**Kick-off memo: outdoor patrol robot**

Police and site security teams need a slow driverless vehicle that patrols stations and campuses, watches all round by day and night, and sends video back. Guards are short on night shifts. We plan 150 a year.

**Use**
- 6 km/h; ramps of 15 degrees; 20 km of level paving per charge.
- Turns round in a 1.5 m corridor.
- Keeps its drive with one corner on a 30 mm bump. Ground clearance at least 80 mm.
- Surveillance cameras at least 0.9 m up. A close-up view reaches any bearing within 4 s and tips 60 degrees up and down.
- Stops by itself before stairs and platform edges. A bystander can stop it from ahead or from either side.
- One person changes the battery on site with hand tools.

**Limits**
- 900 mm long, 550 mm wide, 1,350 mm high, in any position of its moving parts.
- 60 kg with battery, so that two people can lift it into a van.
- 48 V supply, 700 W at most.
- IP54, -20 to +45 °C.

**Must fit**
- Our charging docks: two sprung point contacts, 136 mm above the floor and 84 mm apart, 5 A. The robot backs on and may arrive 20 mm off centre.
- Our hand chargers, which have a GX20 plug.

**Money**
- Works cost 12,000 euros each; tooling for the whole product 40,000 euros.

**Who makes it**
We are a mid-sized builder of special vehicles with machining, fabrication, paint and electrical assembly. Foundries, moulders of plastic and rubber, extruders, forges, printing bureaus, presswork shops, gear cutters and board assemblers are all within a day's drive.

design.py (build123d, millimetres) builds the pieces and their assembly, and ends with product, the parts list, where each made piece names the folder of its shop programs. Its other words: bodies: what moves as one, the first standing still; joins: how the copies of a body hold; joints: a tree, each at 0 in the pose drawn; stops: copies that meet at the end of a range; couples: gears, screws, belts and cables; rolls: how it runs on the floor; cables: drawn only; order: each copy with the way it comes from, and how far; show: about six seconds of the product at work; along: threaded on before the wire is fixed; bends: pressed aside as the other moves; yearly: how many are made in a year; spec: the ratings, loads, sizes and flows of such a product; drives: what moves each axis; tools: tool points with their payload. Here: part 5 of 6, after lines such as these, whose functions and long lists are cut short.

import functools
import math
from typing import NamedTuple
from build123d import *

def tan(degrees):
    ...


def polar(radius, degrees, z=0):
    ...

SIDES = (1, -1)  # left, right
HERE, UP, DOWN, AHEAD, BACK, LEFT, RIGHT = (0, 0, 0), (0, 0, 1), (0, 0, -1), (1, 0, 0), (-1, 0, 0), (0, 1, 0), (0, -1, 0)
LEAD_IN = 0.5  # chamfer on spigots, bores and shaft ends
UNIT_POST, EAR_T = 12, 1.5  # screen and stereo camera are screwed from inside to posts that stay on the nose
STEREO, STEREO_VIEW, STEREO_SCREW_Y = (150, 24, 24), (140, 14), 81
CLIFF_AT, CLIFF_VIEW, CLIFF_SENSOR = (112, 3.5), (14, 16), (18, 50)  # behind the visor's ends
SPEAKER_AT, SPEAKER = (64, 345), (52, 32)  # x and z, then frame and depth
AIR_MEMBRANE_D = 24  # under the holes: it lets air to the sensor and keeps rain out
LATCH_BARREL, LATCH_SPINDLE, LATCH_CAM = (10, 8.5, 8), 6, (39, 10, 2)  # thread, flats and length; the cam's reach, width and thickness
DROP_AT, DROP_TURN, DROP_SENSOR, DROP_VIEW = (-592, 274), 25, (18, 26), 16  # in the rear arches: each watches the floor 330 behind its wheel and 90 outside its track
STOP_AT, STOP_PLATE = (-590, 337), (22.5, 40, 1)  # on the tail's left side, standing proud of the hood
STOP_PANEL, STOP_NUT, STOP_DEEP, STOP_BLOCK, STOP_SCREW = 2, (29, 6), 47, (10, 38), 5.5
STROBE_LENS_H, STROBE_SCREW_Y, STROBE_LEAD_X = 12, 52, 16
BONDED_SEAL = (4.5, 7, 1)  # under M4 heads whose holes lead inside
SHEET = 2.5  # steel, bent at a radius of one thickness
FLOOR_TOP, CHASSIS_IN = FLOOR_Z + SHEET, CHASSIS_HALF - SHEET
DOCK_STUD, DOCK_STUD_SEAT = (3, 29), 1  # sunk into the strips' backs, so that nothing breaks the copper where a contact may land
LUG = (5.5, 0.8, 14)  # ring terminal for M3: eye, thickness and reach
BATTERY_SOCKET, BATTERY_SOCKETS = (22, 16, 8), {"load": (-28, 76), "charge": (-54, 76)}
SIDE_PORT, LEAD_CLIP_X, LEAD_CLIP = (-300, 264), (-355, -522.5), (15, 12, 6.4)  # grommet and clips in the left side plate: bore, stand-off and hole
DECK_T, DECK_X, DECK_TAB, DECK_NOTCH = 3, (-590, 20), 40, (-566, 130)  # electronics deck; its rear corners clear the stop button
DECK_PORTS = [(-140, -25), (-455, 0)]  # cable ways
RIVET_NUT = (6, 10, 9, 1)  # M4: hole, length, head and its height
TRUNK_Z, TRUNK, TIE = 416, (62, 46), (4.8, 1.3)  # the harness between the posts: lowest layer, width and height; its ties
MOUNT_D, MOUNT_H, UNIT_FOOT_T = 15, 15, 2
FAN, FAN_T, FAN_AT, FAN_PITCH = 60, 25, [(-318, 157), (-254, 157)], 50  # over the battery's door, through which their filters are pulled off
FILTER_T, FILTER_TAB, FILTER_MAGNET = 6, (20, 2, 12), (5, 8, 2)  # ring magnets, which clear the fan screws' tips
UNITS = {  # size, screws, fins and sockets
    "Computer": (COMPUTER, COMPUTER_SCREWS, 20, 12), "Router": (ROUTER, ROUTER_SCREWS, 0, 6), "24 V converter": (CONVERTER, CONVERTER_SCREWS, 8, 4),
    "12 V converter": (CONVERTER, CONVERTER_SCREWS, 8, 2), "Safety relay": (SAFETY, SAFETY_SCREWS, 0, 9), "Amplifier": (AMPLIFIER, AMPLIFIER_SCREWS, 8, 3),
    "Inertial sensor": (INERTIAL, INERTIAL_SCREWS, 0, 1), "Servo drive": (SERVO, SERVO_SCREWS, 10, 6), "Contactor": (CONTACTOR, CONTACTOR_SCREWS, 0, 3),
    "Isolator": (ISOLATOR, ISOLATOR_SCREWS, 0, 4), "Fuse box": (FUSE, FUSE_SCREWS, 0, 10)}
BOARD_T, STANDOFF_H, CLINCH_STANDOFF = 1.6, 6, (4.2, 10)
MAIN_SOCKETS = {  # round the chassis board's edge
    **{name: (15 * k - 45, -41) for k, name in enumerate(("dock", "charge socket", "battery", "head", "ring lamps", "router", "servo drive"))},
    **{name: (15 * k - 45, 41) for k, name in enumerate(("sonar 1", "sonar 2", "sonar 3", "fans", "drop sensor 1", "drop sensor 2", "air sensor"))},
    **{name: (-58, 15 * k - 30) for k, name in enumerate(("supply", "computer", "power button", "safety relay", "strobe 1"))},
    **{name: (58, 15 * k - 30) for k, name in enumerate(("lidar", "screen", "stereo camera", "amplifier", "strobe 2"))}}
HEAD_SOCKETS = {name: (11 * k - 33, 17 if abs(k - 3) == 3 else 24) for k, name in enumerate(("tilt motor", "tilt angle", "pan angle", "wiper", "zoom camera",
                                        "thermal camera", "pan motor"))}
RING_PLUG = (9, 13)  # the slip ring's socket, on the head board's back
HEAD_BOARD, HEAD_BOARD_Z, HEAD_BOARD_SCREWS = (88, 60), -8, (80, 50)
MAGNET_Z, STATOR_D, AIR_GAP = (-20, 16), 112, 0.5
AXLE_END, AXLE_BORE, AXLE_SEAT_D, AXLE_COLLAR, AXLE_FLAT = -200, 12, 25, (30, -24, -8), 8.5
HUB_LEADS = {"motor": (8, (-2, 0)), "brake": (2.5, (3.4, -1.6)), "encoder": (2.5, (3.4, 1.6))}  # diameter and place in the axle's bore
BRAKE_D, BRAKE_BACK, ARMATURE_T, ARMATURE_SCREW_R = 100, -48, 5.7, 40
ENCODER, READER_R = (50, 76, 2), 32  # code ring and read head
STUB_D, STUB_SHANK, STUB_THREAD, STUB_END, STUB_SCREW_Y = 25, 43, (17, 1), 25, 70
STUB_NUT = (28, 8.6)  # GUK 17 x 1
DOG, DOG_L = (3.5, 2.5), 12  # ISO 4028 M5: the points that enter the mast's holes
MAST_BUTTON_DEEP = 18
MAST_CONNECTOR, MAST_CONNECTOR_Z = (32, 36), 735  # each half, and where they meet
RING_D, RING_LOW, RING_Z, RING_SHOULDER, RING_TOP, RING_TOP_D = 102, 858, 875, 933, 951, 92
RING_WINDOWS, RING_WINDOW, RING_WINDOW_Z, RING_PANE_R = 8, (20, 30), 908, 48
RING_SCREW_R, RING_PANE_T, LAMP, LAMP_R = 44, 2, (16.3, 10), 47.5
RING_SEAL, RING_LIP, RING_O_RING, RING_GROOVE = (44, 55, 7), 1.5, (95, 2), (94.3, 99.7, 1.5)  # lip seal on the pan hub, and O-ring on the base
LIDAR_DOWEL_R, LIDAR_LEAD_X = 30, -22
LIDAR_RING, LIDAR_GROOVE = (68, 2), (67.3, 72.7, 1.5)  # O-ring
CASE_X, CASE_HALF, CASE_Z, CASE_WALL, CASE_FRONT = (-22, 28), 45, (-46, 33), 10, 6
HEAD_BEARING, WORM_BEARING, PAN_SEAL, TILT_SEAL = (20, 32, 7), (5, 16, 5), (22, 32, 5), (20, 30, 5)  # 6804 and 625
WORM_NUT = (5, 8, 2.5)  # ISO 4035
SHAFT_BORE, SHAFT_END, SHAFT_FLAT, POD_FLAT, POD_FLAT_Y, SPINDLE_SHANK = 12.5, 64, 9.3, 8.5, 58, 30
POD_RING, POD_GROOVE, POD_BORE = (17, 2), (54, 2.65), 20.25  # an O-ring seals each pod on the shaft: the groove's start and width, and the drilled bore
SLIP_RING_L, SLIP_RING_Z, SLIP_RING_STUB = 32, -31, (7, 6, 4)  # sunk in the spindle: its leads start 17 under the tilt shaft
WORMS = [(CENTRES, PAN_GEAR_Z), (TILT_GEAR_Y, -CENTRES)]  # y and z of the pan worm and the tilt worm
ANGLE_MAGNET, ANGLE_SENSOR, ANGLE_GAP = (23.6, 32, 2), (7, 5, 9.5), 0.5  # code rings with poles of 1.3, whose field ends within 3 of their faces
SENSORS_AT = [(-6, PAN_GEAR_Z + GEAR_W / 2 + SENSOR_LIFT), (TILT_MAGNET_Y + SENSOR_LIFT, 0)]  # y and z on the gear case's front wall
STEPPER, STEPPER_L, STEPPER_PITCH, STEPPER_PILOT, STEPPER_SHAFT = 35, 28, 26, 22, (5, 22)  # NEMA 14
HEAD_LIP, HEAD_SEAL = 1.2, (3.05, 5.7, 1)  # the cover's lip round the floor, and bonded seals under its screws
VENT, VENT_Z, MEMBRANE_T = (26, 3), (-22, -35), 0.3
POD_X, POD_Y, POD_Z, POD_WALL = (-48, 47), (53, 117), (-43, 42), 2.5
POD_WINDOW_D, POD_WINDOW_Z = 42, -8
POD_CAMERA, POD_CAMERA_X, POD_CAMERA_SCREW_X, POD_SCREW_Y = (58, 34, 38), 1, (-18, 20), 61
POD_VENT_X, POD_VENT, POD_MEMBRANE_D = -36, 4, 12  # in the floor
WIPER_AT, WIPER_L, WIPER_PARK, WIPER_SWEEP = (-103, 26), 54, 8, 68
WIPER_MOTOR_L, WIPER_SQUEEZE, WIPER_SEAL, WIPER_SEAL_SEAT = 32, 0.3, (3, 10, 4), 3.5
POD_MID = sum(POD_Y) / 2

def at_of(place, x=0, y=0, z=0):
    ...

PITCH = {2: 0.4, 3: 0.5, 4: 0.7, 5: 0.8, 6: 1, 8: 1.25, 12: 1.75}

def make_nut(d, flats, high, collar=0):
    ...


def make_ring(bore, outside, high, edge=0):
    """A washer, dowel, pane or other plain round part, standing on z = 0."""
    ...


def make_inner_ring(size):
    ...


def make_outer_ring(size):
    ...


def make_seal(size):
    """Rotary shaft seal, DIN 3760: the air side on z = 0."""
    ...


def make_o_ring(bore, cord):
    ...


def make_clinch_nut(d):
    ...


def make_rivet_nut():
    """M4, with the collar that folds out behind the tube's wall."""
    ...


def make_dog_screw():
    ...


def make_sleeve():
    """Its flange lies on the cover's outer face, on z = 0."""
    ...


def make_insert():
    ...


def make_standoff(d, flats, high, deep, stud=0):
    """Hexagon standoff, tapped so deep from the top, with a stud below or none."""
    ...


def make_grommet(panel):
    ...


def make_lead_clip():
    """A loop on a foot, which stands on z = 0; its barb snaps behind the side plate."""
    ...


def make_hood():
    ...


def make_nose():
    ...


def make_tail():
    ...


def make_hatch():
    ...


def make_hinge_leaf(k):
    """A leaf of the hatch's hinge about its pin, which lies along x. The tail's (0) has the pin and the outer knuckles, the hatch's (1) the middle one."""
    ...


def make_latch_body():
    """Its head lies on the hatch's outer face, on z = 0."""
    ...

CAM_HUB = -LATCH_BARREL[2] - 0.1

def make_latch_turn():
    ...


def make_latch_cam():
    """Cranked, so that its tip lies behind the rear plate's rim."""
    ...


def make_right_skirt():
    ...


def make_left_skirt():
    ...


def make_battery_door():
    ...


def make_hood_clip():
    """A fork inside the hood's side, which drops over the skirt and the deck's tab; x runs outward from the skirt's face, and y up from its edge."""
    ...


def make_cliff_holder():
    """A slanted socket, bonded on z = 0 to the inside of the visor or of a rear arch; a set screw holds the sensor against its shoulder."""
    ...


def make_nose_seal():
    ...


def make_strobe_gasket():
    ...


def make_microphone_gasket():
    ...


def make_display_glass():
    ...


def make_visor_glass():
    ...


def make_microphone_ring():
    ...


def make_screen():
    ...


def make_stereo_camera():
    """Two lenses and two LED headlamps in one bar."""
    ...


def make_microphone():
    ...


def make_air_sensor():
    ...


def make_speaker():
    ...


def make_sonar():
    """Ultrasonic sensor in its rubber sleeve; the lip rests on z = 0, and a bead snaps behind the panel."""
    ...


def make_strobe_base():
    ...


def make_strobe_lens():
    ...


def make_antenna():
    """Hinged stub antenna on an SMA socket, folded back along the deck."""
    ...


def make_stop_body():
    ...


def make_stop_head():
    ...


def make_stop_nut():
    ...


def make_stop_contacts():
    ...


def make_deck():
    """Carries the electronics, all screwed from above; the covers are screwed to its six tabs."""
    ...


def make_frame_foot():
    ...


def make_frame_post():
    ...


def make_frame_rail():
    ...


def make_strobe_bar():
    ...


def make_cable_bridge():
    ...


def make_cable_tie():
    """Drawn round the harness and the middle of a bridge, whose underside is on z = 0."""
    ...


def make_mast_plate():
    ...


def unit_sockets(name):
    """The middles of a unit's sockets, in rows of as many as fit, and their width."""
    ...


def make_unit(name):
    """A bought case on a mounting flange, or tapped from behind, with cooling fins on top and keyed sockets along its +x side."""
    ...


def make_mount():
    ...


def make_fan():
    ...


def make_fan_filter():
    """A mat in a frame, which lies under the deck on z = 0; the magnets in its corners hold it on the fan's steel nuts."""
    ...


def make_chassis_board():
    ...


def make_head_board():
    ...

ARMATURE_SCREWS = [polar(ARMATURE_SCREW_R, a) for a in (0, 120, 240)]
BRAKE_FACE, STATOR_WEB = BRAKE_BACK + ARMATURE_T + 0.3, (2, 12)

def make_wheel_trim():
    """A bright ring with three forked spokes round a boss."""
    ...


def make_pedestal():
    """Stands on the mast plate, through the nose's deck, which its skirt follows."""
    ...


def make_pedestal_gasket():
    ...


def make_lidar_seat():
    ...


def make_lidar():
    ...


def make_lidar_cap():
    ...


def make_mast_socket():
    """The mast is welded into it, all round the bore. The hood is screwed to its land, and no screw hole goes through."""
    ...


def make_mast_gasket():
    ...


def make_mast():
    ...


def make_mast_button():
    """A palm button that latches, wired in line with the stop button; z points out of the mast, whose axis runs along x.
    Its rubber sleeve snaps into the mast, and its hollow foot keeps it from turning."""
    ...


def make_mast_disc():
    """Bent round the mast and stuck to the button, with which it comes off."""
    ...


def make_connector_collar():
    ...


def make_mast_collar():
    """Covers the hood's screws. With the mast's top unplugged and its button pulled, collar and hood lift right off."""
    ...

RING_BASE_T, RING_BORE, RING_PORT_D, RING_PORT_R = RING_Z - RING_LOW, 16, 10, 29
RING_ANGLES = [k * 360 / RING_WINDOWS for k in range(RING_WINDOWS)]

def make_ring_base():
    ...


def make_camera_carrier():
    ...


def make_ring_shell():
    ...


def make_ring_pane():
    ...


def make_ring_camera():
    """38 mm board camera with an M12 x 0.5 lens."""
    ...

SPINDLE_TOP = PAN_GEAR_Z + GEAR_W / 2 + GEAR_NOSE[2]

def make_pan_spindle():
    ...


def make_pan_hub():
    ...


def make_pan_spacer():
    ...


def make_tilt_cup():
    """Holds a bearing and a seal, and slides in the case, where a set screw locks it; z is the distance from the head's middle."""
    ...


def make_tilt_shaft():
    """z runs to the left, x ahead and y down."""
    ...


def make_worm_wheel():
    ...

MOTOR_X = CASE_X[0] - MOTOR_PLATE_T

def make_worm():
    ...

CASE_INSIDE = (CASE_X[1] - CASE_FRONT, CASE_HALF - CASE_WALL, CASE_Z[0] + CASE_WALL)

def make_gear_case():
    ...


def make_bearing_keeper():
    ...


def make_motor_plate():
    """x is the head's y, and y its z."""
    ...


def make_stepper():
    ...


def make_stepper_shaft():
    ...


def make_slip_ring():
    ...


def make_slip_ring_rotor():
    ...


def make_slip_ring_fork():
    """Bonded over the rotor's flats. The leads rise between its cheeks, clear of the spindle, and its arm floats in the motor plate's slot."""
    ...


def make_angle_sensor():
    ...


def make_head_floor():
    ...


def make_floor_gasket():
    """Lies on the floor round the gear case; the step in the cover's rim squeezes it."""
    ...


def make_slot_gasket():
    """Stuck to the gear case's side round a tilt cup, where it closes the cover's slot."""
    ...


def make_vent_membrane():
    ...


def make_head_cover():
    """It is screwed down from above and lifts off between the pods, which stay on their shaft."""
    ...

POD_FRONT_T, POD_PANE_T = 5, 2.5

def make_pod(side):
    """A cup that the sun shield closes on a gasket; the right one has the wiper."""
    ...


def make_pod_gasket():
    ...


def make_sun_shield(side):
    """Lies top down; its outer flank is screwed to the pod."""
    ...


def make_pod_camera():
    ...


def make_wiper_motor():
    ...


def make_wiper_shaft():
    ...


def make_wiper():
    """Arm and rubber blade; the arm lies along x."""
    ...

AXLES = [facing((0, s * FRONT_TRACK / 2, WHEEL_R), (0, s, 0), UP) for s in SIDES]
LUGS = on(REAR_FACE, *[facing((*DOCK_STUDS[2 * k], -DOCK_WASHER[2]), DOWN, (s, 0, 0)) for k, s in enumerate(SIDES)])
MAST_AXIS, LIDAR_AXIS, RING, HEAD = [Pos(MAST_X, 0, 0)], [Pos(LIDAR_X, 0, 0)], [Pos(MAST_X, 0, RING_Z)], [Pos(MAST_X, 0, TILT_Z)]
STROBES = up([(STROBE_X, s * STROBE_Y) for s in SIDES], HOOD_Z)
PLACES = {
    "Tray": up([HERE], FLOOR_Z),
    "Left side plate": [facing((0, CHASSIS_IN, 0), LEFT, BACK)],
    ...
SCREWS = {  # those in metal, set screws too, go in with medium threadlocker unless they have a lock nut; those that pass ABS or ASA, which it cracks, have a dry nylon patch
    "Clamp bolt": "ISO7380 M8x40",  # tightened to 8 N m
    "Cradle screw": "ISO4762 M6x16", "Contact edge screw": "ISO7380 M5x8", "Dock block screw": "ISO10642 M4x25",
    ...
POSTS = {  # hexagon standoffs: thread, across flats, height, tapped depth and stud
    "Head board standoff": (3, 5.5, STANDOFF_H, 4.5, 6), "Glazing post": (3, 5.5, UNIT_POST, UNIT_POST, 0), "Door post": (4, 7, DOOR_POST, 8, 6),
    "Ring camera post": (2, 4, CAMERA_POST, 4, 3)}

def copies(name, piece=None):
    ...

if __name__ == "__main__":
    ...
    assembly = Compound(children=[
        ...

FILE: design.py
        *copies("Armature seal", make_ring(*BONDED_SEAL)),  # Armature seal
        *copies("Armature screw"),  # Armature screw
        *copies("Hub cover screw"),  # Hub cover screw
        *copies("Wheel trim", make_wheel_trim()),  # Wheel trim
        *copies("Trim screw"),  # Trim screw
        *copies("Deck", make_deck()),  # Deck
        *copies("Deck screw"),  # Deck screw
        *copies("Deck nut", make_clinch_nut(4)),  # Deck nut
        *copies("Deck grommet", make_grommet(DECK_T)),  # Deck grommet
        *copies("Computer mount", make_mount()),  # Computer mount
        *copies("Computer", make_unit("Computer")),  # Computer
        *copies("Computer screw"),  # Computer screw
        *copies("Router", make_unit("Router")),  # Router
        *copies("24 V converter", make_unit("24 V converter")),  # 24 V converter
        *copies("12 V converter", make_unit("12 V converter")),  # 12 V converter
        *copies("Safety relay", make_unit("Safety relay")),  # Safety relay
        *copies("Amplifier", make_unit("Amplifier")),  # Amplifier
        *copies("Inertial sensor", make_unit("Inertial sensor")),  # Inertial sensor
        *copies("Fuse box", make_unit("Fuse box")),  # Fuse box
        *copies("Fuse box nut", make_clinch_nut(4)),  # Fuse box nut
        *copies("Fuse box screw"),  # Fuse box screw
        *copies("Side grommet", make_grommet(SHEET)),  # Side grommet
        *copies("Lead clip", make_lead_clip()),  # Lead clip
        *copies("Deck unit screw"),  # Deck unit screw
        *copies("Fan", make_fan()),  # Fan
        *copies("Fan filter", make_fan_filter()),  # Fan filter
        *copies("Filter magnet", make_ring(*FILTER_MAGNET, 0.2)),  # Filter magnet
        *copies("Fan screw"),  # Fan screw
        *copies("Chassis board standoff", make_ring(3, *CLINCH_STANDOFF)),  # Chassis board standoff
        *copies("Chassis board", make_chassis_board()),  # Chassis board
        *copies("Chassis board screw"),  # Chassis board screw
        *copies("Frame foot", make_frame_foot()),  # Frame foot
        *copies("Frame post", make_frame_post()),  # Frame post
        *copies("Frame rail", make_frame_rail()),  # Frame rail
        *copies("Strobe bar", make_strobe_bar()),  # Strobe bar
        *copies("Mast plate", make_mast_plate()),  # Mast plate
        *copies("Cable bridge", make_cable_bridge()),  # Cable bridge
        *copies("Cable tie", make_cable_tie()),  # Cable tie
        *copies("Strobe nut", make_rivet_nut()),  # Strobe nut
        *copies("Foot bolt"),  # Foot bolt
        *copies("Hood", make_hood()),  # Hood
        *copies("Hood clip", make_hood_clip()),  # Hood clip
        *copies("Nose", make_nose()),  # Nose
        *copies("Nose seal", make_nose_seal()),  # Nose seal
        *copies("Tail", make_tail()),  # Tail
        *copies("Left skirt", make_left_skirt()),  # Left skirt
        *copies("Right skirt", make_right_skirt()),  # Right skirt
        *copies("Battery door", make_battery_door()),  # Battery door
        *copies("Door sleeve", make_sleeve()),  # Door sleeve
        *copies("Door screw"),  # Door screw
        *copies("Hatch", make_hatch()),  # Hatch
        *copies("Hinge fixed leaf", make_hinge_leaf(0)),  # Hinge fixed leaf
        *copies("Hinge moving leaf", make_hinge_leaf(1)),  # Hinge moving leaf
        *copies("Hinge screw"),  # Hinge screw
        *copies("Hatch screw"),  # Hatch screw
        *copies("Hatch nut", make_nut(3, 5.5, 2.4, 1.6)),  # Hatch nut
        *copies("Latch body", make_latch_body()),  # Latch body
        *copies("Latch nut", make_nut(LATCH_BARREL[0], 13, 2.5)),  # Latch nut
        *copies("Latch turn", make_latch_turn()),  # Latch turn
        *copies("Latch cam", make_latch_cam()),  # Latch cam
        *copies("Latch screw"),  # Latch screw
        *copies("Nose sleeve", make_sleeve()),  # Nose sleeve
        *copies("Skirt sleeve", make_sleeve()),  # Skirt sleeve
        *copies("Tail sleeve", make_sleeve()),  # Tail sleeve
        *copies("Hood sleeve", make_sleeve()),  # Hood sleeve
        *copies("Nose screw"),  # Nose screw
        *copies("Skirt screw"),  # Skirt screw
        *copies("Tail screw"),  # Tail screw
        *copies("Hood screw"),  # Hood screw
        *copies("Screen", make_screen()),  # Screen
        *copies("Stereo camera", make_stereo_camera()),  # Stereo camera
        *copies("Glazing screw"),  # Glazing screw
        *copies("Glazing post", make_standoff(*POSTS["Glazing post"])),  # Glazing post
        *copies("Nose unit screw"),  # Nose unit screw
        *copies("Cliff holder", make_cliff_holder()),  # Cliff holder
        *copies("Cliff insert", make_insert()),  # Cliff insert
        *copies("Cliff set screw"),  # Cliff set screw
        *copies("Cliff sensor", make_ring(0, *CLIFF_SENSOR, LEAD_IN)),  # Cliff sensor
        *copies("Drop sensor", make_ring(0, *DROP_SENSOR, LEAD_IN)),  # Drop sensor
        *copies("Display glass", make_display_glass()),  # Display glass
        *copies("Visor glass", make_visor_glass()),  # Visor glass
        *copies("Microphone", make_microphone()),  # Microphone
        *copies("Microphone gasket", make_microphone_gasket()),  # Microphone gasket
        *copies("Microphone ring", make_microphone_ring()),  # Microphone ring
        *copies("Microphone screw"),  # Microphone screw
        *copies("Air membrane", make_ring(0, AIR_MEMBRANE_D, MEMBRANE_T)),  # Air membrane
        *copies("Air sensor", make_air_sensor()),  # Air sensor
        *copies("Speaker", make_speaker()),  # Speaker
        *copies("Sonar", make_sonar()),  # Sonar
        *copies("Stop plate", make_ring(*STOP_PLATE)),  # Stop plate
        *copies("Stop button body", make_stop_body()),  # Stop button body
        *copies("Stop button contacts", make_stop_contacts()),  # Stop button contacts
        *copies("Stop button head", make_stop_head()),  # Stop button head
        *copies("Stop button nut", make_stop_nut()),  # Stop button nut
        *copies("Strobe gasket", make_strobe_gasket()),  # Strobe gasket
        *copies("Red strobe base", make_strobe_base()),  # Red strobe base
        *copies("Red strobe lens", make_strobe_lens()),  # Red strobe lens
        *copies("Blue strobe base", make_strobe_base()),  # Blue strobe base
        *copies("Blue strobe lens", make_strobe_lens()),  # Blue strobe lens
        *copies("Strobe screw seal", make_ring(*BONDED_SEAL)),  # Strobe screw seal
        *copies("Strobe screw"),  # Strobe screw
        *copies("Antenna", make_antenna()),  # Antenna
        *copies("Antenna nut", make_nut(6.35, 8, 2)),  # Antenna nut
        *copies("Pedestal gasket", make_pedestal_gasket()),  # Pedestal gasket
        *copies("Lidar pedestal", make_pedestal()),  # Lidar pedestal
        *copies("Pedestal screw"),  # Pedestal screw
        *copies("Lidar seat", make_lidar_seat()),  # Lidar seat
        *copies("Seat screw"),  # Seat screw
        *copies("Lidar dowel", make_ring(0, 4, 10, 0.4)),  # Lidar dowel
        *copies("Lidar O-ring", make_o_ring(*LIDAR_RING)),  # Lidar O-ring
        *copies("Lidar", make_lidar()),  # Lidar
        *copies("Lidar screw"),  # Lidar screw
        *copies("Lidar cap", make_lidar_cap()),  # Lidar cap
        *copies("Mast socket", make_mast_socket()),  # Mast socket
        *copies("Socket screw"),  # Socket screw
        *copies("Mast", make_mast()),  # Mast
        *copies("Mast gasket", make_mast_gasket()),  # Mast gasket
        *copies("Mast button", make_mast_button()),  # Mast button
        *copies("Mast disc", make_mast_disc()),  # Mast disc
        *copies("Mast plug", make_ring(0, *MAST_CONNECTOR, 2)),  # Mast plug
        *copies("Mast receptacle", make_ring(0, *MAST_CONNECTOR, 2)),  # Mast receptacle
        *copies("Connector collar", make_connector_collar()),  # Connector collar
        *copies("Mast collar", make_mast_collar()),  # Mast collar
        *copies("Collar set screw"),  # Collar set screw
        *copies("Ring base", make_ring_base()),  # Ring base
        *copies("Ring set screw", make_dog_screw()),  # Ring set screw
        *copies("Camera carrier", make_camera_carrier()),  # Camera carrier
        *copies("Carrier screw"),  # Carrier screw
        *copies("Ring camera post", make_standoff(*POSTS["Ring camera post"])),  # Ring camera post
        *copies("Ring camera", make_ring_camera()),  # Ring camera
        *copies("Ring camera screw"),  # Ring camera screw
        *copies("Ring shell", make_ring_shell()),  # Ring shell
        *copies("Ring seal", make_seal(RING_SEAL)),  # Ring seal
        *copies("Ring O-ring", make_o_ring(*RING_O_RING)),  # Ring O-ring
        *copies("Ring insert", make_insert()),  # Ring insert
        *copies("Ring screw"),  # Ring screw
        *copies("Ring lamp", make_ring(0, *LAMP)),  # Ring lamp
        *copies("Ring pane", make_ring_pane()),  # Ring pane
        *copies("Pan spindle", make_pan_spindle()),  # Pan spindle
        *copies("Spindle set screw"),  # Spindle set screw
        *copies("Pan hub", make_pan_hub()),  # Pan hub
        *copies("Pan bearing inner ring", make_inner_ring(HEAD_BEARING)),  # Pan bearing inner ring
        *copies("Pan bearing outer ring", make_outer_ring(HEAD_BEARING)),  # Pan bearing outer ring
        *copies("Pan spacer", make_pan_spacer()),  # Pan spacer
        *copies("Pan seal", make_seal(PAN_SEAL)),  # Pan seal
        *copies("Slip ring case", make_slip_ring()),  # Slip ring case
        *copies("Slip ring rotor", make_slip_ring_rotor()),  # Slip ring rotor
        *copies("Slip ring fork", make_slip_ring_fork()),  # Slip ring fork
        *copies("Gear case", make_gear_case()),  # Gear case
        *copies("Head floor", make_head_floor()),  # Head floor
        *copies("Floor screw"),  # Floor screw
        *copies("Floor gasket", make_floor_gasket()),  # Floor gasket
        *copies("Slot gasket", make_slot_gasket()),  # Slot gasket
        *copies("Worm wheel", make_worm_wheel()),  # Worm wheel
        *copies("Wheel set screw"),  # Wheel set screw
        *copies("Worm", make_worm()),  # Worm
        *copies("Worm set screw"),  # Worm set screw
        *copies("Worm bearing inner ring", make_inner_ring(WORM_BEARING)),  # Worm bearing inner ring
        *copies("Worm bearing outer ring", make_outer_ring(WORM_BEARING)),  # Worm bearing outer ring
        *copies("Worm nut", make_nut(*WORM_NUT)),  # Worm nut
        *copies("Bearing keeper", make_bearing_keeper()),  # Bearing keeper
        *copies("Keeper screw"),  # Keeper screw
        *copies("Motor plate", make_motor_plate()),  # Motor plate
        *copies("Motor plate screw"),  # Motor plate screw
        *copies("Motor dowel", make_ring(0, 3, 10, 0.3)),  # Motor dowel
        *copies("Stepper", make_stepper()),  # Stepper
        *copies("Stepper shaft", make_stepper_shaft()),  # Stepper shaft
        *copies("Stepper screw"),  # Stepper screw
        *copies("Angle magnet", make_ring(*ANGLE_MAGNET)),  # Angle magnet
        *copies("Angle sensor", make_angle_sensor()),  # Angle sensor
        *copies("Tilt shaft", make_tilt_shaft()),  # Tilt shaft
        *copies("Tilt cup", make_tilt_cup()),  # Tilt cup
        *copies("Cup set screw"),  # Cup set screw
        *copies("Tilt bearing inner ring", make_inner_ring(HEAD_BEARING)),  # Tilt bearing inner ring
        *copies("Tilt bearing outer ring", make_outer_ring(HEAD_BEARING)),  # Tilt bearing outer ring
        *copies("Tilt seal", make_seal(TILT_SEAL)),  # Tilt seal
        *copies("Head board standoff", make_standoff(*POSTS["Head board standoff"])),  # Head board standoff
        *copies("Head board", make_head_board()),  # Head board
        *copies("Head board screw"),  # Head board screw
        *copies("Head cover", make_head_cover()),  # Head cover
        *copies("Vent membrane", make_vent_membrane()),  # Vent membrane
        *copies("Head cover seal", make_ring(*HEAD_SEAL)),  # Head cover seal
        *copies("Head cover screw"),  # Head cover screw
        *copies("Left pod", make_pod(1)),  # Left pod
        *copies("Right pod", make_pod(-1)),  # Right pod
        *copies("Pod O-ring", make_o_ring(*POD_RING)),  # Pod O-ring
        *copies("Pod membrane", make_ring(0, POD_MEMBRANE_D, MEMBRANE_T)),  # Pod membrane
        *copies("Pod screw seal", make_ring(*HEAD_SEAL)),  # Pod screw seal
        *copies("Pod screw"),  # Pod screw
        *copies("Thermal camera", make_pod_camera()),  # Thermal camera
        *copies("Zoom camera", make_pod_camera()),  # Zoom camera
        *copies("Pod camera seal", make_ring(*HEAD_SEAL)),  # Pod camera seal
        *copies("Pod camera screw"),  # Pod camera screw
        *copies("Germanium window", make_ring(0, POD_WINDOW_D, POD_PANE_T)),  # Germanium window
        *copies("Glass window", make_ring(0, POD_WINDOW_D, POD_PANE_T)),  # Glass window
        *copies("Pod gasket", make_pod_gasket()),  # Pod gasket
        *copies("Left sun shield", make_sun_shield(1)),  # Left sun shield
        *copies("Right sun shield", make_sun_shield(-1)),  # Right sun shield
        *copies("Shield insert", make_insert()),  # Shield insert
        *copies("Shield screw"),  # Shield screw
        *copies("Wiper motor", make_wiper_motor()),  # Wiper motor
        *copies("Wiper shaft", make_wiper_shaft()),  # Wiper shaft
        *copies("Wiper seal", make_seal(WIPER_SEAL)),  # Wiper seal
        *copies("Wiper arm", make_wiper()),  # Wiper arm
    ])


# ---- Harness
# 48 V   battery, whose protection board the power button switches on. Its load and charge leads run under 150 mm to a 40 A and a 10 A fuse in the
#        fuse box, then in clips to the two poles of the isolator. From the load pole, back in the fuse box: 30 A through the contactor to the servo
#        drive (2 x 15 A, 4 mm2, soft start), and 5 A to each converter (1 mm2). All return by the box's negative bar.
#        The servo drive feeds each hub motor (3 x 1.5 mm2 and Hall leads in one 8 mm sheath), brake (24 V 0.6 A) and encoder (5 V) through the hollow axle.
#        Charging, 5 A: the socket and the dock strips each feed the isolator's charge pole through a blocking diode and the 8 A fuse on the chassis
#        board, so both are dead without a charger. The current returns from the negative bar to the board by a lead of its own (1.5 mm2). The board
#        reads both inlets, and bars driving while a charger is in the socket. With the isolator off, nothing beyond it is live.
#        The battery's two plugs are pulled at its face, behind the door, before it slides out.
# 24 V   converter, 6 A: computer (1.5 A), safety relay and release switch.
#        The stop button, or the palm button on the mast in line with it, opens the relay: one channel drops the contactor, whose mirror contact it
#        watches, and the other the drive's torque-off input; both brakes close. A third contact cuts the motor rail of pan, tilt and wiper. Cameras
#        and radio stay on. The relay stays open until the reset button arms it again.
#        The contact edge and the cliff sensors stop the drive by the relay's second output, and then bar forward travel only, so that it can back off.
#        The cliff sensors switch where they find no floor within 1.8 m: stairs or a platform's edge, but not a ramp's crest. They also send their
#        readings to the chassis board, which stops the drive where one jumps by 100 mm or more: a kerb.
#        Lidar and stereo camera slow it to 0.1 m/s within half a metre of an obstacle. From there it runs 3 mm until the edge trips, 10 in the delay
#        of 0.1 s and 1 under the brakes: 14 of the 18 that the edge gives, and of the 17 that it stands ahead of the tyres.
#        The drop sensors bar reversing and turning; the tail moves back or aside at 0.3 m/s at most, and stops in 40 mm.
#        To push it by hand, the release switch gives 24 V to the drive's brake-release input, which bars driving: from the converter or, if the
#        battery is flat, from a pack plugged into the charge socket's spare contacts.
# 12 V   converter, 8 A, to the chassis board: fused sockets for lidar, router, screen, stereo camera, amplifier, head and head motors; switched sockets
#        for strobes, ring lamps and fans; an RS-485 bus for three sonars, two drop sensors, the air sensor and the two cliff sensors, whose data
#        leads are spliced to the air sensor's at its plug; CAN to computer, drive and head.
#        CAN ends in 120 ohms on the chassis board and on the head board; the RS-485 pair is biased to 0.25 V when idle.
#        Both buses have TVS arrays at their sockets. Sockets that fit the same plug have the same pin-out: the 12 V supply has a Mini-Fit, the
#        battery a Mega-Fit, the two charging inlets VH, the power button and the safety relay PH, and the outlets and buses XH.
#        Through the mast's connector and the slip ring (2 A a way) to the head board: two stepper drivers (1 A) and the wiper's bridge on the motor
#        rail; three angle sensors (5 V: pan, tilt and wiper) and both pod cameras. The wiper is reversed and parked by its angle, and stopped if its
#        current shows a stall. Lidar, zoom camera and thermal camera each have their own port on the router.
#        The mast's loom is drawn in and plugged before the hood goes on, with 200 mm of slack to lift its connector out of the tube.
# 5 V    the computer's USB ports: four ring cameras, inertial sensor and microphone.
# Air    the fans draw it through their filters from the room behind the battery's door; it leaves downward between the hood and the lower covers.

def cable(d, *corners, finish="black rubber"):
    """Straight runs with bends of three and a half diameters; a body's name stands before the corners that it carries."""
    body, points = "frame", []
    for corner in corners:
        if isinstance(corner, str):
            body = corner
        else:
            points.append((body, Vector(corner)))
    runs = [b[1] - a[1] for a, b in zip(points, points[1:])]
    stations = [(*points[0], runs[0])]
    for k, (a, b) in enumerate(zip(runs, runs[1:])):
        body, corner = points[k + 1]
        back = min(3.5 * d * tan(a.get_angle(b) / 2), a.length * (0.49 if k else 0.98), b.length * (0.49 if k + 2 < len(runs) else 0.98))
        stations += [(body, corner - a.normalized() * back, a), (body, corner + b.normalized() * back, b)]
    stations.append((*points[-1], runs[-1]))
    return {"d": d, "finish": finish, "through": [[body, [round(v, 2) for v in at], [round(v, 4) for v in way.normalized()]] for body, at, way in stations]}


def lead(place, *points):
    return [Vector(at_of(place, *point)) for point in points]


def end(name, at, out, k=0):
    """A point on a bought part, and the first corner beyond it."""
    return lead(PLACES[name][k], at, Vector(at) + Vector(out))


def plug(name, k, out=16, beside=0):
    """A unit's socket; leads from lower rows stand further out."""
    (length, _, _), (places, _) = UNITS[name][0], unit_sockets(name)
    return end(name, (length / 2 + 4, places[k][0] + beside, places[k][1]), (out + (places[-1][1] - places[k][1]) / 3, 0, 0))


def socket(name, beside=0):
    return lead(PLACES["Chassis board"][0], (MAIN_SOCKETS[name][0] + beside, MAIN_SOCKETS[name][1], BOARD_T))


def in_port(port, k):
    return tuple(Vector(DECK_PORTS[port]) + Vector(polar(12, 36 * k) if k < 10 else polar(4, 120 * k)))[:2]

def to_port(points, port, k, z):
    """Rises to z under the deck, and crosses to its own place in a grommet."""
    x, y = in_port(port, k)
    rise = [Vector(points[-1].X, points[-1].Y, z)] * (abs(points[-1].Z - z) > 1)
    return [*points[:len(points) - upright(points)], *rise, Vector(x, y, z)]


def upright(points):
    return len(points) > 1 and abs((points[-1] - points[-2]).normalized().Z) > 0.999


def over_deck(k, d, start, finish):
    """Both ends rise or drop to the trunk between the frame's posts, where each cable has its lane."""
    lane, level = 6 * (k % 10) - 27, TRUNK_Z + 8 * (k // 10)
    a, b = start[-1], finish[-1]
    turns = [(p.X + math.copysign(8 * d, q.X - p.X) * (abs(p.Y - lane) < 8 * d), lane, level) for p, q in ((a, b), (b, a)) if abs(a.X - b.X) > 24 * d]
    start, finish = (points[:len(points) - upright(points)] for points in (start, finish))
    return cable(d, *start, (a.X, a.Y, level), *turns, (b.X, b.Y, level), *finish[::-1])


def battery_port(name, beside, out):
    x, z = BATTERY_SOCKETS[name]
    return end("Battery", (x + beside, BATTERY_SOCKET[2], z), (0, out, 0))


def to_fuse(d, port, k, finish):
    """From a socket of the battery up to the fuse box."""
    at, corner = plug("Fuse box", k)[0], port[1]
    return cable(d, *port, (corner.X, corner.Y, at.Z), (corner.X, at.Y, at.Z), at, finish=finish)


def inboard(start, slot, y):
    """From outside the left side plate through a place in its grommet, as far as y."""
    x, z = SIDE_PORT[0] + slot[0], SIDE_PORT[1] + slot[1]
    return [start, Vector(x, start.Y, z), Vector(x, y, z)]


def in_clips(start, lane, finish):
    """Through the grommet, back through the clips in one of their four lanes, and down to a terminal behind the service panel."""
    way = inboard(start, (-3.5 - 3.5 * lane[0], 3 * lane[1]), CHASSIS_IN - LEAD_CLIP[1] + 3 * lane[0])
    return [*way, Vector(finish.X, way[-1].Y, way[-1].Z), Vector(finish.X, finish.Y, way[-1].Z), finish]


def behind(name, beside=0, out=20):
    """The terminals of a button or the charge socket, behind the service panel."""
    return end(name, (beside, 0, -8.5 if name == "Charge socket" else -30), (0, 0, -out))


def round_drive(k, z):
    """From an upper socket of the servo drive, round its side, to below the front grommet."""
    at, corner = plug("Servo drive", k)
    return [at, corner, corner + Vector(0, -45), Vector(corner.X - 60, corner.Y - 45, z)]


def in_mast(name, r, angle, out):
    return end(name, polar(r, angle, MAST_CONNECTOR[1]), (0, 0, out))


def hub_cable(k, d, in_bore, turn, *inside):
    """From the servo drive through the axle's bore, and out of its slot."""
    start, corner = plug("Servo drive", k, 28, 3.5 * in_bore[1])
    mouth, *hub = lead(AXLES[k], (*in_bore, AXLE_END - 26), (*in_bore, turn), *inside)
    return cable(d, start, corner, (corner.X, mouth.Y, corner.Z), (mouth.X, mouth.Y, corner.Z), mouth, *hub, finish="orange rubber" if d > 4 else "black rubber")


def head_cable(name, d, z, *rest):
    """From a socket of the head board, back over the gear case."""
    y, high = HEAD_SOCKETS[name]
    start = lead(PLACES["Head board"][0], (y, high, BOARD_T), (y, high, 14), (y, z - HEAD_BOARD_Z, 14))
    return cable(d, "head", *start, *[c if isinstance(c, str) else at_of(HEAD[0], *c) for c in rest])


def pod_cable(name, d, x, z, *rest, slot_y=12):
    """A loop of 65 mm over the tilt shaft, which needs 45 at either end of its range; then through its slot and bore."""
    socket_y, bight = HEAD_SOCKETS[name][0], -14
    return head_cable(name, d, 39, (x, socket_y, 39), (x, bight, 39), (x, bight, 21), "pods", (x, slot_y, 21), (x, slot_y, z), *rest)


RED, BLACK = "red rubber", "black rubber"
SERVO_IN = [plug("Servo drive", 2, 20, beside) for beside in (-3, 3)]
UNSWITCHED, SWITCHED = (plug("Contactor", k)[0] for k in range(2))
FUSED, POLES = [plug("Fuse box", k)[0] for k in range(10)], [plug("Isolator", k)[0] for k in range(4)]
BUTTON_LEAD, BATTERY_SWITCH = behind("Power button", -4), battery_port("charge", -5, 40)
DRIVE_FEED, DRIVE_RETURN = inboard(FUSED[9], (0, 10), 50), inboard(FUSED[1], (-2, -10), 20)
RELEASE_LEAD, RELEASE_IN = behind("Release switch", 5), plug("Servo drive", 5, 22)
WINDING_R, CAMERA_SIDE = STATOR_D / 2 - 13, POD_MID - POD_CAMERA[1] / 2
WIPER_RISER_Y, HEAD_LEAD = -(SHAFT_END + CAMERA_SIDE) / 2, (RING_PLUG[0] / 2, RING_PLUG[1] + HEAD_BOARD_Z)
SHEATH_END, CORES = -42, [(-3.2, -2.45, -20), (-4.3, 0, -20), (-3.2, 2.45, -20), (-1, 0, -16.5)]  # three phases and the Hall leads: x and y in the bore, z in the slot
RING_CAMERA_ANGLES = RING_ANGLES[::2]

DECK_CABLES = [
    *[(4, to_port(inboard(FUSED[3 + k], (7, 8 * k - 4), 70 - 8 * k), 0, 5 + k, 300 + 6 * k), plug(name, 0)) for k, name in enumerate(("24 V converter", "12 V converter"))],
    (4, plug("24 V converter", 1), plug("Computer", 11)),
    (3, plug("24 V converter", 2), plug("Safety relay", 8)),
    (3, plug("24 V converter", 3), to_port(behind("Release switch"), 1, 10, 250)),
    (4, plug("12 V converter", 1), socket("supply")),
    (4, plug("Safety relay", 7), socket("safety relay")),
    (3, plug("Safety relay", 6), to_port(round_drive(4, 306), 0, 3, 306)),
    (3, plug("Safety relay", 5), to_port(plug("Contactor", 2), 0, 9, 312)),
    *[(3, plug("Safety relay", 3 + k), end("Cliff sensor", HERE, (0, 0, -18), k)) for k in range(2)],
    (3, plug("Safety relay", 2), to_port(behind("Reset button", out=26), 1, 11, 210)),
    (3, plug("Safety relay", 1), to_port(end("Contact edge", HERE, (0, 0, -14)), 0, 0, 276)),
    (3, plug("Safety relay", 0, beside=2), end("Stop button contacts", (STOP_BLOCK[0] / 2, 0, -STOP_DEEP), (0, 0, -20))),
    (3, plug("Safety relay", 0, beside=-2), in_mast("Mast receptacle", 0, 0, 20)),
    (3, plug("Computer", 10), socket("computer")),
    (3, to_port(round_drive(3, 300), 0, 1, 300), socket("servo drive")),
    (4, to_port(plug("Isolator", 3), 1, 4, 296), socket("battery", -2)),
    (4, to_port(behind("Charge socket", -4, 40), 1, 6, 202), socket("charge socket")),
    *[(3, to_port(lead(LUGS[k], (LUG[2], 0, 2), (LUG[2] + 12, 0, 2), (LUG[2] + 12, 0, 76)), 1, (8, 2)[k], 216), socket("dock", 4 * k - 2)) for k in range(2)],
    (3, to_port(behind("Power button", 4), 1, 5, 244), socket("power button")),
    *[(3, to_port(end("Sonar", (0, 0, -20), (0, 0, -13), k), 1, (1, 9, 12)[k], 268 + 5 * k), socket(f"sonar {k + 1}")) for k in range(3)],
    *[(3, to_port(end("Drop sensor", HERE, (0, 0, -10), k) + [Vector(-548, side * 108, 288), Vector(-548, side * 70, 288)], 1, (3, 0)[k], 288),
       socket(f"drop sensor {k + 1}")) for k, side in enumerate(SIDES)],
    *[(2, end("Fan", (0, -FAN / 2, FAN_T / 2), (0, -12, 0), k), socket("fans", 2 * k - 1)) for k in range(2)],
    *[(3, lead(STROBES[k], (STROBE_LEAD_X, 0, 0), (STROBE_LEAD_X, 0, -14), (STROBE_LEAD_X, -side * 26, -14)), socket(f"strobe {k + 1}")) for k, side in enumerate(SIDES)],
    (3, plug("Router", 0), socket("router")),
    (3, plug("Router", 1, 30), plug("Computer", 0, 30)),
    (3, plug("Router", 2), end("Antenna", (0, 0, -11), (0, 0, -10))),
    *[(3, lead(PLACES["Lidar"][0], (LIDAR_LEAD_X, y, 0), (LIDAR_LEAD_X, y, -35), (-6, y, -65)), other) for y, other in ((2, socket("lidar")), (-2, plug("Router", 3, 30)))],
    *[(3, end("Screen", (y, 0, -UNIT_POST - EAR_T), (0, 0, -25)), other) for y, other in ((10, socket("screen")), (-10, plug("Computer", 9)))],
    *[(3, end("Stereo camera", (y, 0, -STEREO[2]), (0, 0, -42)), other) for y, other in ((16, socket("stereo camera")), (-16, plug("Computer", 8)))],
    (3, plug("Amplifier", 0), socket("amplifier")),
    (3, plug("Amplifier", 1), plug("Computer", 7)),
    (3, plug("Inertial sensor", 0), plug("Computer", 6)),
    (3, end("Microphone", (0, 0, -9), (0, 0, -12)), plug("Computer", 5)),
    (3, end("Air sensor", (0, 0, -14), (0, 0, -12)), socket("air sensor")),
    *[(d, in_mast("Mast receptacle", 10, 45 * k, 20), other) for k, (d, other) in enumerate((
        (4, socket("head")), (3, socket("ring lamps")), *[(4, plug("Router", 4 + i, 30)) for i in range(2)], *[(3, plug("Computer", 1 + i)) for i in range(4)]))],
    (4, to_port(inboard(FUSED[1], (5, -10), 34), 0, 4, 294), socket("battery", 2)),  # the charging current's return
    *[(3, end("Cliff sensor", (4 * side, 0, 0), (0, 0, -18), k), socket("air sensor", 3 * side)) for k, side in enumerate(SIDES)],
]

CABLES = [
    to_fuse(5, battery_port("load", 5, 26), 0, BLACK),
    to_fuse(5, battery_port("load", -5, 30), 5, RED),
    to_fuse(4, battery_port("charge", 5, 30), 6, RED),
    *[cable(d, *in_clips(FUSED[k], lane, POLES[pole]), finish=RED) for d, k, lane, pole in ((5, 8, (1, 1), 0), (5, 7, (-1, 1), 1), (4, 2, (1, -1), 2))],
    cable(3, *BATTERY_SWITCH, *in_clips(BATTERY_SWITCH[1], (-1, -1), BUTTON_LEAD[1])[1:], BUTTON_LEAD[0]),
    cable(5, *DRIVE_FEED, (UNSWITCHED.X, UNSWITCHED.Y, DRIVE_FEED[-1].Z), UNSWITCHED, finish=RED),
    cable(3, *behind("Charge socket", 4, 48), *behind("Release switch", -5, 29)[::-1]),
    cable(3, *RELEASE_LEAD, (RELEASE_LEAD[1].X, RELEASE_LEAD[1].Y, RELEASE_IN[1].Z), (RELEASE_IN[1].X, RELEASE_LEAD[1].Y, RELEASE_IN[1].Z), *RELEASE_IN[::-1]),
    cable(5, SWITCHED, (SWITCHED.X, SWITCHED.Y, 255), (SERVO_IN[1][1].X, -20, SERVO_IN[1][1].Z), *SERVO_IN[1][::-1], finish=RED),
    cable(5, *DRIVE_RETURN, (SERVO_IN[0][1].X, DRIVE_RETURN[-1].Y, SERVO_IN[0][1].Z), *SERVO_IN[0][::-1]),
    *[hub_cable(k, *HUB_LEADS["motor"], SHEATH_END) for k in range(2)],
    *[cable(2.4, *lead(axle, (x, y, SHEATH_END), (x, y, z), (-WINDING_R, y, z))) for axle in AXLES for x, y, z in CORES],
    *[hub_cable(k, *HUB_LEADS["brake"], -13, (-20, -1.6, -13), (-28, -9, -13), (-28, -9, AXLE_COLLAR[1])) for k in range(2)],
    *[hub_cable(k, *HUB_LEADS["encoder"], -13, (-READER_R, 0, -13), (-READER_R, 0, STATOR_WEB[1])) for k in range(2)],
    cable(3, *plug("Amplifier", 2, 50), *end("Speaker", (0, 0, -SPEAKER[1]), (0, 0, -25))[::-1]),
    *[over_deck(k, *run) for k, run in enumerate(DECK_CABLES)],
    cable(5, *lead(PLACES["Slip ring case"][0], (0, 0, -SLIP_RING_L)), in_mast("Mast plug", 0, 0, 20)[0]),
    *[cable(3, *lead(RING[0], polar(RING_PORT_R - 1.4, a, RING_WINDOW_Z - RING_Z - 8.5), polar(RING_PORT_R - 1.4, a, -30)), *in_mast("Mast plug", 10, a, 20)[::-1])
      for a in RING_CAMERA_ANGLES],
    *[cable(2, *lead(RING[0], polar(41, a + 45, RING_WINDOW_Z - RING_Z - LAMP[0] / 2), polar(41, a + 45, 11), polar(RING_PORT_R + 1.8, a, 11), polar(RING_PORT_R + 1.8, a, -30)),
            *in_mast("Mast plug", 10, a + 45, 20)[::-1]) for a in RING_CAMERA_ANGLES],
    cable(3, *end("Mast button", (0, 5, -MAST_BUTTON_DEEP), (0, 0, -18)), in_mast("Mast plug", 6, -60, 20)[0]),
    cable(4, "head", *lead(HEAD[0], (0, 0, SLIP_RING_Z + SLIP_RING_STUB[2]), (0, 0, SPINDLE_TOP - 1), (CASE_X[1] - 1, *HEAD_LEAD), (CASE_X[1] + STANDOFF_H, *HEAD_LEAD))),
    *[head_cable(f"{axis} motor", 2.5, 37, (MOTOR_X - 14, HEAD_SOCKETS[f"{axis} motor"][0], 37), (MOTOR_X - 14, HEAD_SOCKETS[f"{axis} motor"][0], z + STEPPER / 2))
      for axis, (_, z) in zip(("pan", "tilt"), WORMS)],
    *[head_cable(f"{axis} angle", 1.5, 35, (CASE_INSIDE[0] - 3, HEAD_SOCKETS[f"{axis} angle"][0], 35), (CASE_INSIDE[0] - 3, y, 35),
                 (CASE_INSIDE[0] - 3, y, z + high / 2)) for axis, (y, z), high in zip(("pan", "tilt"), SENSORS_AT, ANGLE_SENSOR[1::-1])],
    pod_cable("zoom camera", 2.5, 1.3, -1, (1.3, -CAMERA_SIDE, -1)),
    pod_cable("thermal camera", 2.5, -1.3, -1, (-1.3, CAMERA_SIDE, -1)),
    # the wiper's two motor leads, and its angle sensor's three cores
    *[pod_cable("wiper", d, x, low, (x, WIPER_RISER_Y, low), (x, WIPER_RISER_Y, z), (x, WIPER_AT[0], z), (POD_X[1] - POD_FRONT_T - WIPER_MOTOR_L, WIPER_AT[0], z), slot_y=y)
      for d, x, y, low, z in ((1.2, -3.3, 12, 2.5, WIPER_AT[1] + 2), (1.2, 3.3, 12, 2.5, WIPER_AT[1] - 2), (1.5, 0, 6, 3.5, WIPER_AT[1]))],
]


# ---- Pieces

def made(material, finish, *names):
    return {name: {"folder": name.lower().replace(" ", "_"), "material": material, "finish": finish} for name in names}


def unit(name, material, finish, grams, *threads):
    return {"bought": name, "material": material, "finish": finish, "grams": grams, "threads": [t for group in threads for t in group]}


def threaded(points, d, start, end, pitch=0, male=False):
    return [{"male": male, "d": d, "pitch": pitch or PITCH[d], "from": [*p[:2], start], "to": [*p[:2], end]} for p in points]


def cased(name, grams, finish="black paint", material="aluminium", tapped_at=()):
    return unit(name, material, finish, grams, threaded(tapped_at, 4, 0, 8))


def post(d, flats, high, deep, stud):
    kind = f"brass spacer post M{d} x {high}, " + ("male and female" if stud else "tapped through")
    return unit(kind, "brass", "brass", round(0.0055 * flats ** 2 * high, 1), threaded([HERE], d, high, high - deep),
                threaded([HERE] * (stud > 0), d, 0, -stud, male=True))


def bearing(name, size):
    return {f"{name} bearing {part} ring": {"bought": f"BEARING {size}"} for part in ("inner", "outer")}


STOP_BUTTON = "emergency stop button 22 mm, 30 mm head, twist release, 2 NC"
CHARGE_SOCKET = "GX20 charging socket, 4 female contacts, 10 A"
BUTTON_KINDS = ("sealed 19 mm latching power switch, two contacts, 5 A", "sealed 19 mm momentary push button, 24 V 2 A", "sealed 19 mm latching switch, two poles, 24 V 5 A")
MAST_PLUG = "keyed circular connector 32 mm, 37 ways, with USB and Ethernet pairs, screw-locked"
COVER_SLEEVE = unit("flanged spacer sleeve 4.3 x 6 x 3, flange 10 x 0.8", "steel", "zinc steel", 0.7)
STEPPER_MOTOR = "stepper motor NEMA 14, 35 x 28, D shaft 5, 1 A, 0.12 N m"
SLIP_RING = "capsule slip ring 12.4 mm, 18 ways, 2 A, with Ethernet pairs, without flange"
WIPER_MOTOR = "micro metal gear motor 12 V 1 W, 30 rpm, 0.2 N m, with absolute angle sensor on its output, 5 V, PWM"
HATCH_HINGE = "friction hinge 60 x 25, 0.1 N m, with a stop at 110 degrees, white"
HATCH_LATCH = "miniature quarter-turn cam latch M10, with thumb turn and detents"
SMALL_SEAL = unit("bonded seal M3, 3.05 x 5.7 x 1, nitrile", "steel", "zinc steel", 0.1)
RUBBER_CONE = unit("conical rubber buffer 20 x 15, M6 stud", "rubber", "black rubber", 11, threaded([HERE], 6, 0, 14, male=True))
RED_STROBE, BLUE_STROBE = (f"{colour} LED strobe lamp 12 V 6 W, surface mount, IP67" for colour in ("red", "blue"))
ANTENNA = "hinged stub antenna, 4G and Wi-Fi, on an SMA bulkhead socket"
SHAFT_CIRCLIP = unit("shaft circlip DIN 471 25 x 1.2, groove 23.9 x 1.3", "spring steel", "blackened steel", 1.8) | {"flexible": True}
SCREW_SEAL = unit("bonded seal M4, 4.5 x 7 x 1, nitrile", "steel", "zinc steel", 0.15)
BRIGHT_SCREWS = ("Nose screw", "Tail screw", "Door screw", "Hinge screw", "Hatch screw", "Head cover screw")

PIECES = {
    **made("ABS", "white paint", "Hood", "Nose", "Tail", "Left skirt", "Right skirt", "Battery door", "Hatch"),
    **made("ABS", "black plastic", "Microphone ring"),
    **made("acrylic", "#08090b plastic", "Display glass", "Visor glass", "Ring pane"),
    **made("ASA", "white paint", "Lidar pedestal", "Ring shell", "Head cover", "Left pod", "Right pod"),
    **made("ASA", "white plastic", "Hood clip"),
    **made("ASA", "black plastic", "Cliff holder", "Slip ring fork"),
    **made("mild steel S235", "black paint", "Tray", "Left side plate", "Right side plate", "Front plate", "Rear plate", "Service panel", "Cross member",
           "Battery cradle", "Frame foot", "Frame post", "Frame rail", "Cable bridge", "Strobe bar", "Mast plate"),
    **made("structural steel S355", "zinc steel", "Clamp plate"),
    **made("stainless steel 304", "stainless steel", "Bearing keeper"),
    **made("aluminium 7075-T6", "aluminium", "Beam"),
    **made("steel C45", "zinc steel", "Front axle", "Stub axle", "Pivot pin"),
    **made("free-cutting steel 11SMnPb30", "zinc steel", "Roller pin", "Hub spacer", "Pan spacer"),
    **made("steel C45", "blackened steel", "Worm"),
    **made("stainless steel 303", "stainless steel", "Pan spindle", "Tilt shaft"),
    **made("phosphor bronze", "bronze", "Worm wheel"),
    **made("copper", "nickel", "Dock strip"),
    **made("aluminium 5052-H32", "aluminium", "Deck", "Battery plate", "Wheel trim", "Motor plate"),
    **made("aluminium 5052-H32", "white paint", "Left sun shield", "Right sun shield", "Head floor"),
    **made("aluminium 6061-T6", "aluminium", "Axle saddle", "Clevis", "Camera carrier", "Gear case", "Pan hub", "Tilt cup"),
    **made("aluminium 6061-T6", "black paint", "Hub shell", "Hub cover", "Inner hub half", "Outer hub half"),
    **made("aluminium 6061-T6", "white paint", "Mast", "Mast socket", "Lidar seat", "Lidar cap"),
    **made("aluminium 6061-T6", "#16409c paint", "Mast collar", "Ring base"),
    **made("acetal (POM)", "black plastic", "Dock block"),
    **made("PA6", "black plastic", "Roller core", "Small roller core"),
    **made("rubber NR", "black rubber", "Roller tread", "Small roller tread"),
    **made("foam", "black rubber", "Nose seal", "Microphone gasket", "Strobe gasket", "Pedestal gasket", "Mast gasket", "Pod gasket",
           "Floor gasket", "Slot gasket", "Connector collar"),  # closed-cell EPDM
    **made("FR4", "green plastic", "Chassis board", "Head board"),
    **{name: {"bought": size} | ({"finish": "zinc steel"} if name in BRIGHT_SCREWS else {}) for name, size in SCREWS.items()},
    "Dock stud": unit("threaded stud M3 x 29, stainless A2", "stainless steel 304", "stainless steel", 1.4,
                      threaded([HERE], 3, DOCK_STUD_SEAT, DOCK_STUD[1], male=True)),
    **bearing("Hub", 6004), **bearing("Rear", 6004), **bearing("Roller", 696), **bearing("Pan", 6804), **bearing("Tilt", 6804), **bearing("Worm", 625),
    **{name: {"bought": size} for name, size in {
        "Dock strip nut": "ISO10511 M3", "Dock lug nut": "ISO10511 M3", "Hatch nut": "ISO10511 M3", "Cone nut": "ISO7040 M6", "Pod O-ring": "ORING 17x2",
        "Worm nut": "ISO4035 M5", "Pivot washer": "ISO7089 M12", "Pivot nut": "ISO7040 M12",
        "Buffer nut": "ISO7040 M6", "Ledge nut": "CLINCH M6", "Cradle nut": "CLINCH M6", "Front plate nut": "CLINCH M4", "Rear plate nut": "CLINCH M4", "Deck nut": "CLINCH M4",
        "Chassis board standoff": "STANDOFF M3x10", "Hub O-ring": "ORING 123x2", "Lidar O-ring": "ORING 68x2", "Lidar dowel": "ISO2338 4x10", "Motor dowel": "ISO2338 3x10",
        "Fuse box nut": "CLINCH M4", "Ring O-ring": "ORING 95x2", "Ring insert": "INSERT M3x4", "Shield insert": "INSERT M3x4", "Cliff insert": "INSERT M3x4"}.items()},
    **{name: post(*sizes) for name, sizes in POSTS.items()},
    **{f"{cover} sleeve": COVER_SLEEVE for cover in ("Nose", "Skirt", "Tail", "Hood", "Door")},
    "Hinge fixed leaf": unit(HATCH_HINGE, "zinc", "white paint", 11),
    "Hinge moving leaf": unit(HATCH_HINGE, "zinc", "white paint", 13),
    "Latch body": unit(HATCH_LATCH, "zinc", "black paint", 3.5, threaded([HERE], LATCH_BARREL[0], 0, -LATCH_BARREL[2], 1, True)),
    "Latch nut": unit(HATCH_LATCH, "steel", "zinc steel", 1.3, threaded([HERE], LATCH_BARREL[0], 0, 2.5, 1)),
    "Latch turn": unit(HATCH_LATCH, "zinc", "black paint", 3.7, threaded([HERE], 3, CAM_HUB - LATCH_CAM[2] + 0.1, CAM_HUB - LATCH_CAM[2] + 6.1)),
    "Latch cam": unit(HATCH_LATCH, "steel", "zinc steel", 6.3),
    "Dock sleeve": unit("spacer tube 3.2 x 6 x 20, brass, nickel-plated", "brass", "nickel", 3.4),
    "Dock washer": unit("washer ISO 7093 M3, 3.2 x 9 x 0.8, brass, nickel-plated", "brass", "nickel", 0.4),
    "Dock spring washer": unit("conical spring washer DIN 6796 M3, stainless", "stainless spring steel 301", "stainless steel", 0.15),
    "Lead clip": unit("push-mount cable clip 15 mm, for a 6.4 mm hole, nylon", "PA6", "black plastic", 1.3) | {"flexible": True},
    "Ring set screw": unit("set screw with dog point, ISO 4028 M5 x 12", "steel", "blackened steel", 1.3, threaded([HERE], 5, 0, DOG[1] - DOG_L, male=True)),
    "Small roller pin": unit("dowel pin ISO 2338 4 x 40, stainless A2", "stainless steel 304", "stainless steel", 3.9),
    "Dock lug": unit("bare ring terminal 1.5 mm2, M3", "copper", "tin-plated steel", 0.7),
    "Strobe nut": unit("blind rivet nut M4, flat head, sheet 0.5-3, steel", "steel", "zinc steel", 1.4, threaded([HERE], 4, -5.5, -RIVET_NUT[1])) | {"set": True},
    "Stub nut": unit("self-locking slotted shaft nut GUK M17 x 1, nylon insert", "steel", "zinc steel", 20, threaded([HERE], STUB_THREAD[0], 0, STUB_NUT[1], STUB_THREAD[1])),
    "Stator circlip": SHAFT_CIRCLIP,
    "Brake circlip": SHAFT_CIRCLIP,
    "Armature seal": SCREW_SEAL,
    "Strobe screw seal": SCREW_SEAL,
    **{name: SMALL_SEAL for name in ("Head cover seal", "Pod screw seal", "Pod camera seal")},
    "Pod membrane": unit("self-adhesive vent patch 12, membrane on polyester backing, IP66", "PET", "black plastic", 0.05),
    "Air membrane": unit("self-adhesive vent patch 24, membrane on polyester backing, IP66", "PET", "black plastic", 0.12),
    "Vent membrane": unit("self-adhesive vent patch 34 x 24, membrane on polyester backing, IP66", "PET", "black plastic", 0.2),
    "Mast button": unit("sealed emergency stop button, red 32 mm head, latching, twist release, in a rubber sleeve that snaps into an 18 mm hole in tube, 2 NC, 24 V 2 A",
                        "rubber", "red plastic", 24),
    "Mast disc": unit("yellow backing disc 50 x 20 x 1, soft vinyl, self-adhesive", "plastic", "yellow plastic", 2),
    "Hub shim": unit("shim ring 20 x 26 x 0.5, steel", "steel", "bright steel", 0.9),
    "Roller spacer": unit("spacer washer 6.1 x 8.5 x 1.5, stainless", "stainless steel 304", "stainless steel", 0.3),
    "Cable tie": unit("cable tie 4.8 x 300, nylon, 220 N", "PA6", "black plastic", 2.1) | {"flexible": True},
    "Key": unit("key 6 x 6 x 14, DIN 6885 form A", "steel C45", "bright steel", 3.6),
    "Pivot bush": unit("flanged composite bush 16 x 18 x 17, flange 24", "mild steel strip with sintered bronze and PTFE lining", "tin-plated steel", 8.3),
    "Hub seal": unit("rotary shaft seal 20 x 35 x 7, type A, nbr", "rubber", "black rubber", 10),
    "Axle potting": unit("non-sag polyurethane sealant, 0.8 ml", "rubber", "black rubber", 1),
    "Pan seal": unit("rotary shaft seal 22 x 32 x 5, type A, nbr", "rubber", "black rubber", 4),
    "Ring seal": unit("rotary shaft seal 44 x 55 x 7, type A, nbr", "rubber", "black rubber", 11),
    "Tilt seal": unit("rotary shaft seal 20 x 30 x 5, type A, nbr", "rubber", "black rubber", 4),
    "Wiper seal": unit("rotary shaft seal 3 x 10 x 4, type A, nbr", "rubber", "black rubber", 0.4),
    "Side grommet": unit("rubber grommet for a 40 mm hole, 40 x 32, 2.5 mm panel", "rubber", "black rubber", 7),
    "Deck grommet": unit("rubber grommet for a 40 mm hole, 40 x 32, 3 mm panel", "rubber", "black rubber", 7),
    "Beam buffer": unit("conical polyurethane buffer 20 x 15, 95 Shore A, M6 stud", "rubber", "black rubber", 11, threaded([HERE], 6, 0, 14, male=True)),
    "Battery cone": RUBBER_CONE,
    "Computer mount": unit("rubber buffer mount 15 x 15 M4, stud 6 mm and tapped hole", "rubber", "black rubber", 8,
                           threaded([HERE], 4, MOUNT_H, MOUNT_H - 6), threaded([HERE], 4, 0, -6, male=True)),
    "Tyre": unit("puncture-proof cellular rubber tyre, 10 inch, 254 x 78, for a 142 mm rim", "rubber", "black rubber", 1400),
    "Stator": unit("frameless outer-rotor servo motor, stator 112 x 34 on its carrier, with Hall sensors, 48 V 300 W, 12 N m", "steel", "copper", 1400),
    "Magnet ring": unit("frameless outer-rotor servo motor, magnet ring 126 x 113 x 36", "steel", "zinc steel", 660),
    "Brake body": unit("permanent-magnet holding brake 24 V 14 W, 18 N m, closed without power: magnet body", "steel", "blackened steel", 880),
    "Brake armature": unit("armature disc with diaphragm spring for a holding brake, 100 mm", "steel", "bright steel", 230, threaded(ARMATURE_SCREWS, 4, 0, ARMATURE_T)),
    "Encoder disc": unit("magnetic code ring 76 x 50, 1024 counts", "steel", "black plastic", 30),
    "Encoder reader": unit("magnetic encoder read head 5 V, 1024 counts", "plastic", "black plastic", 3),
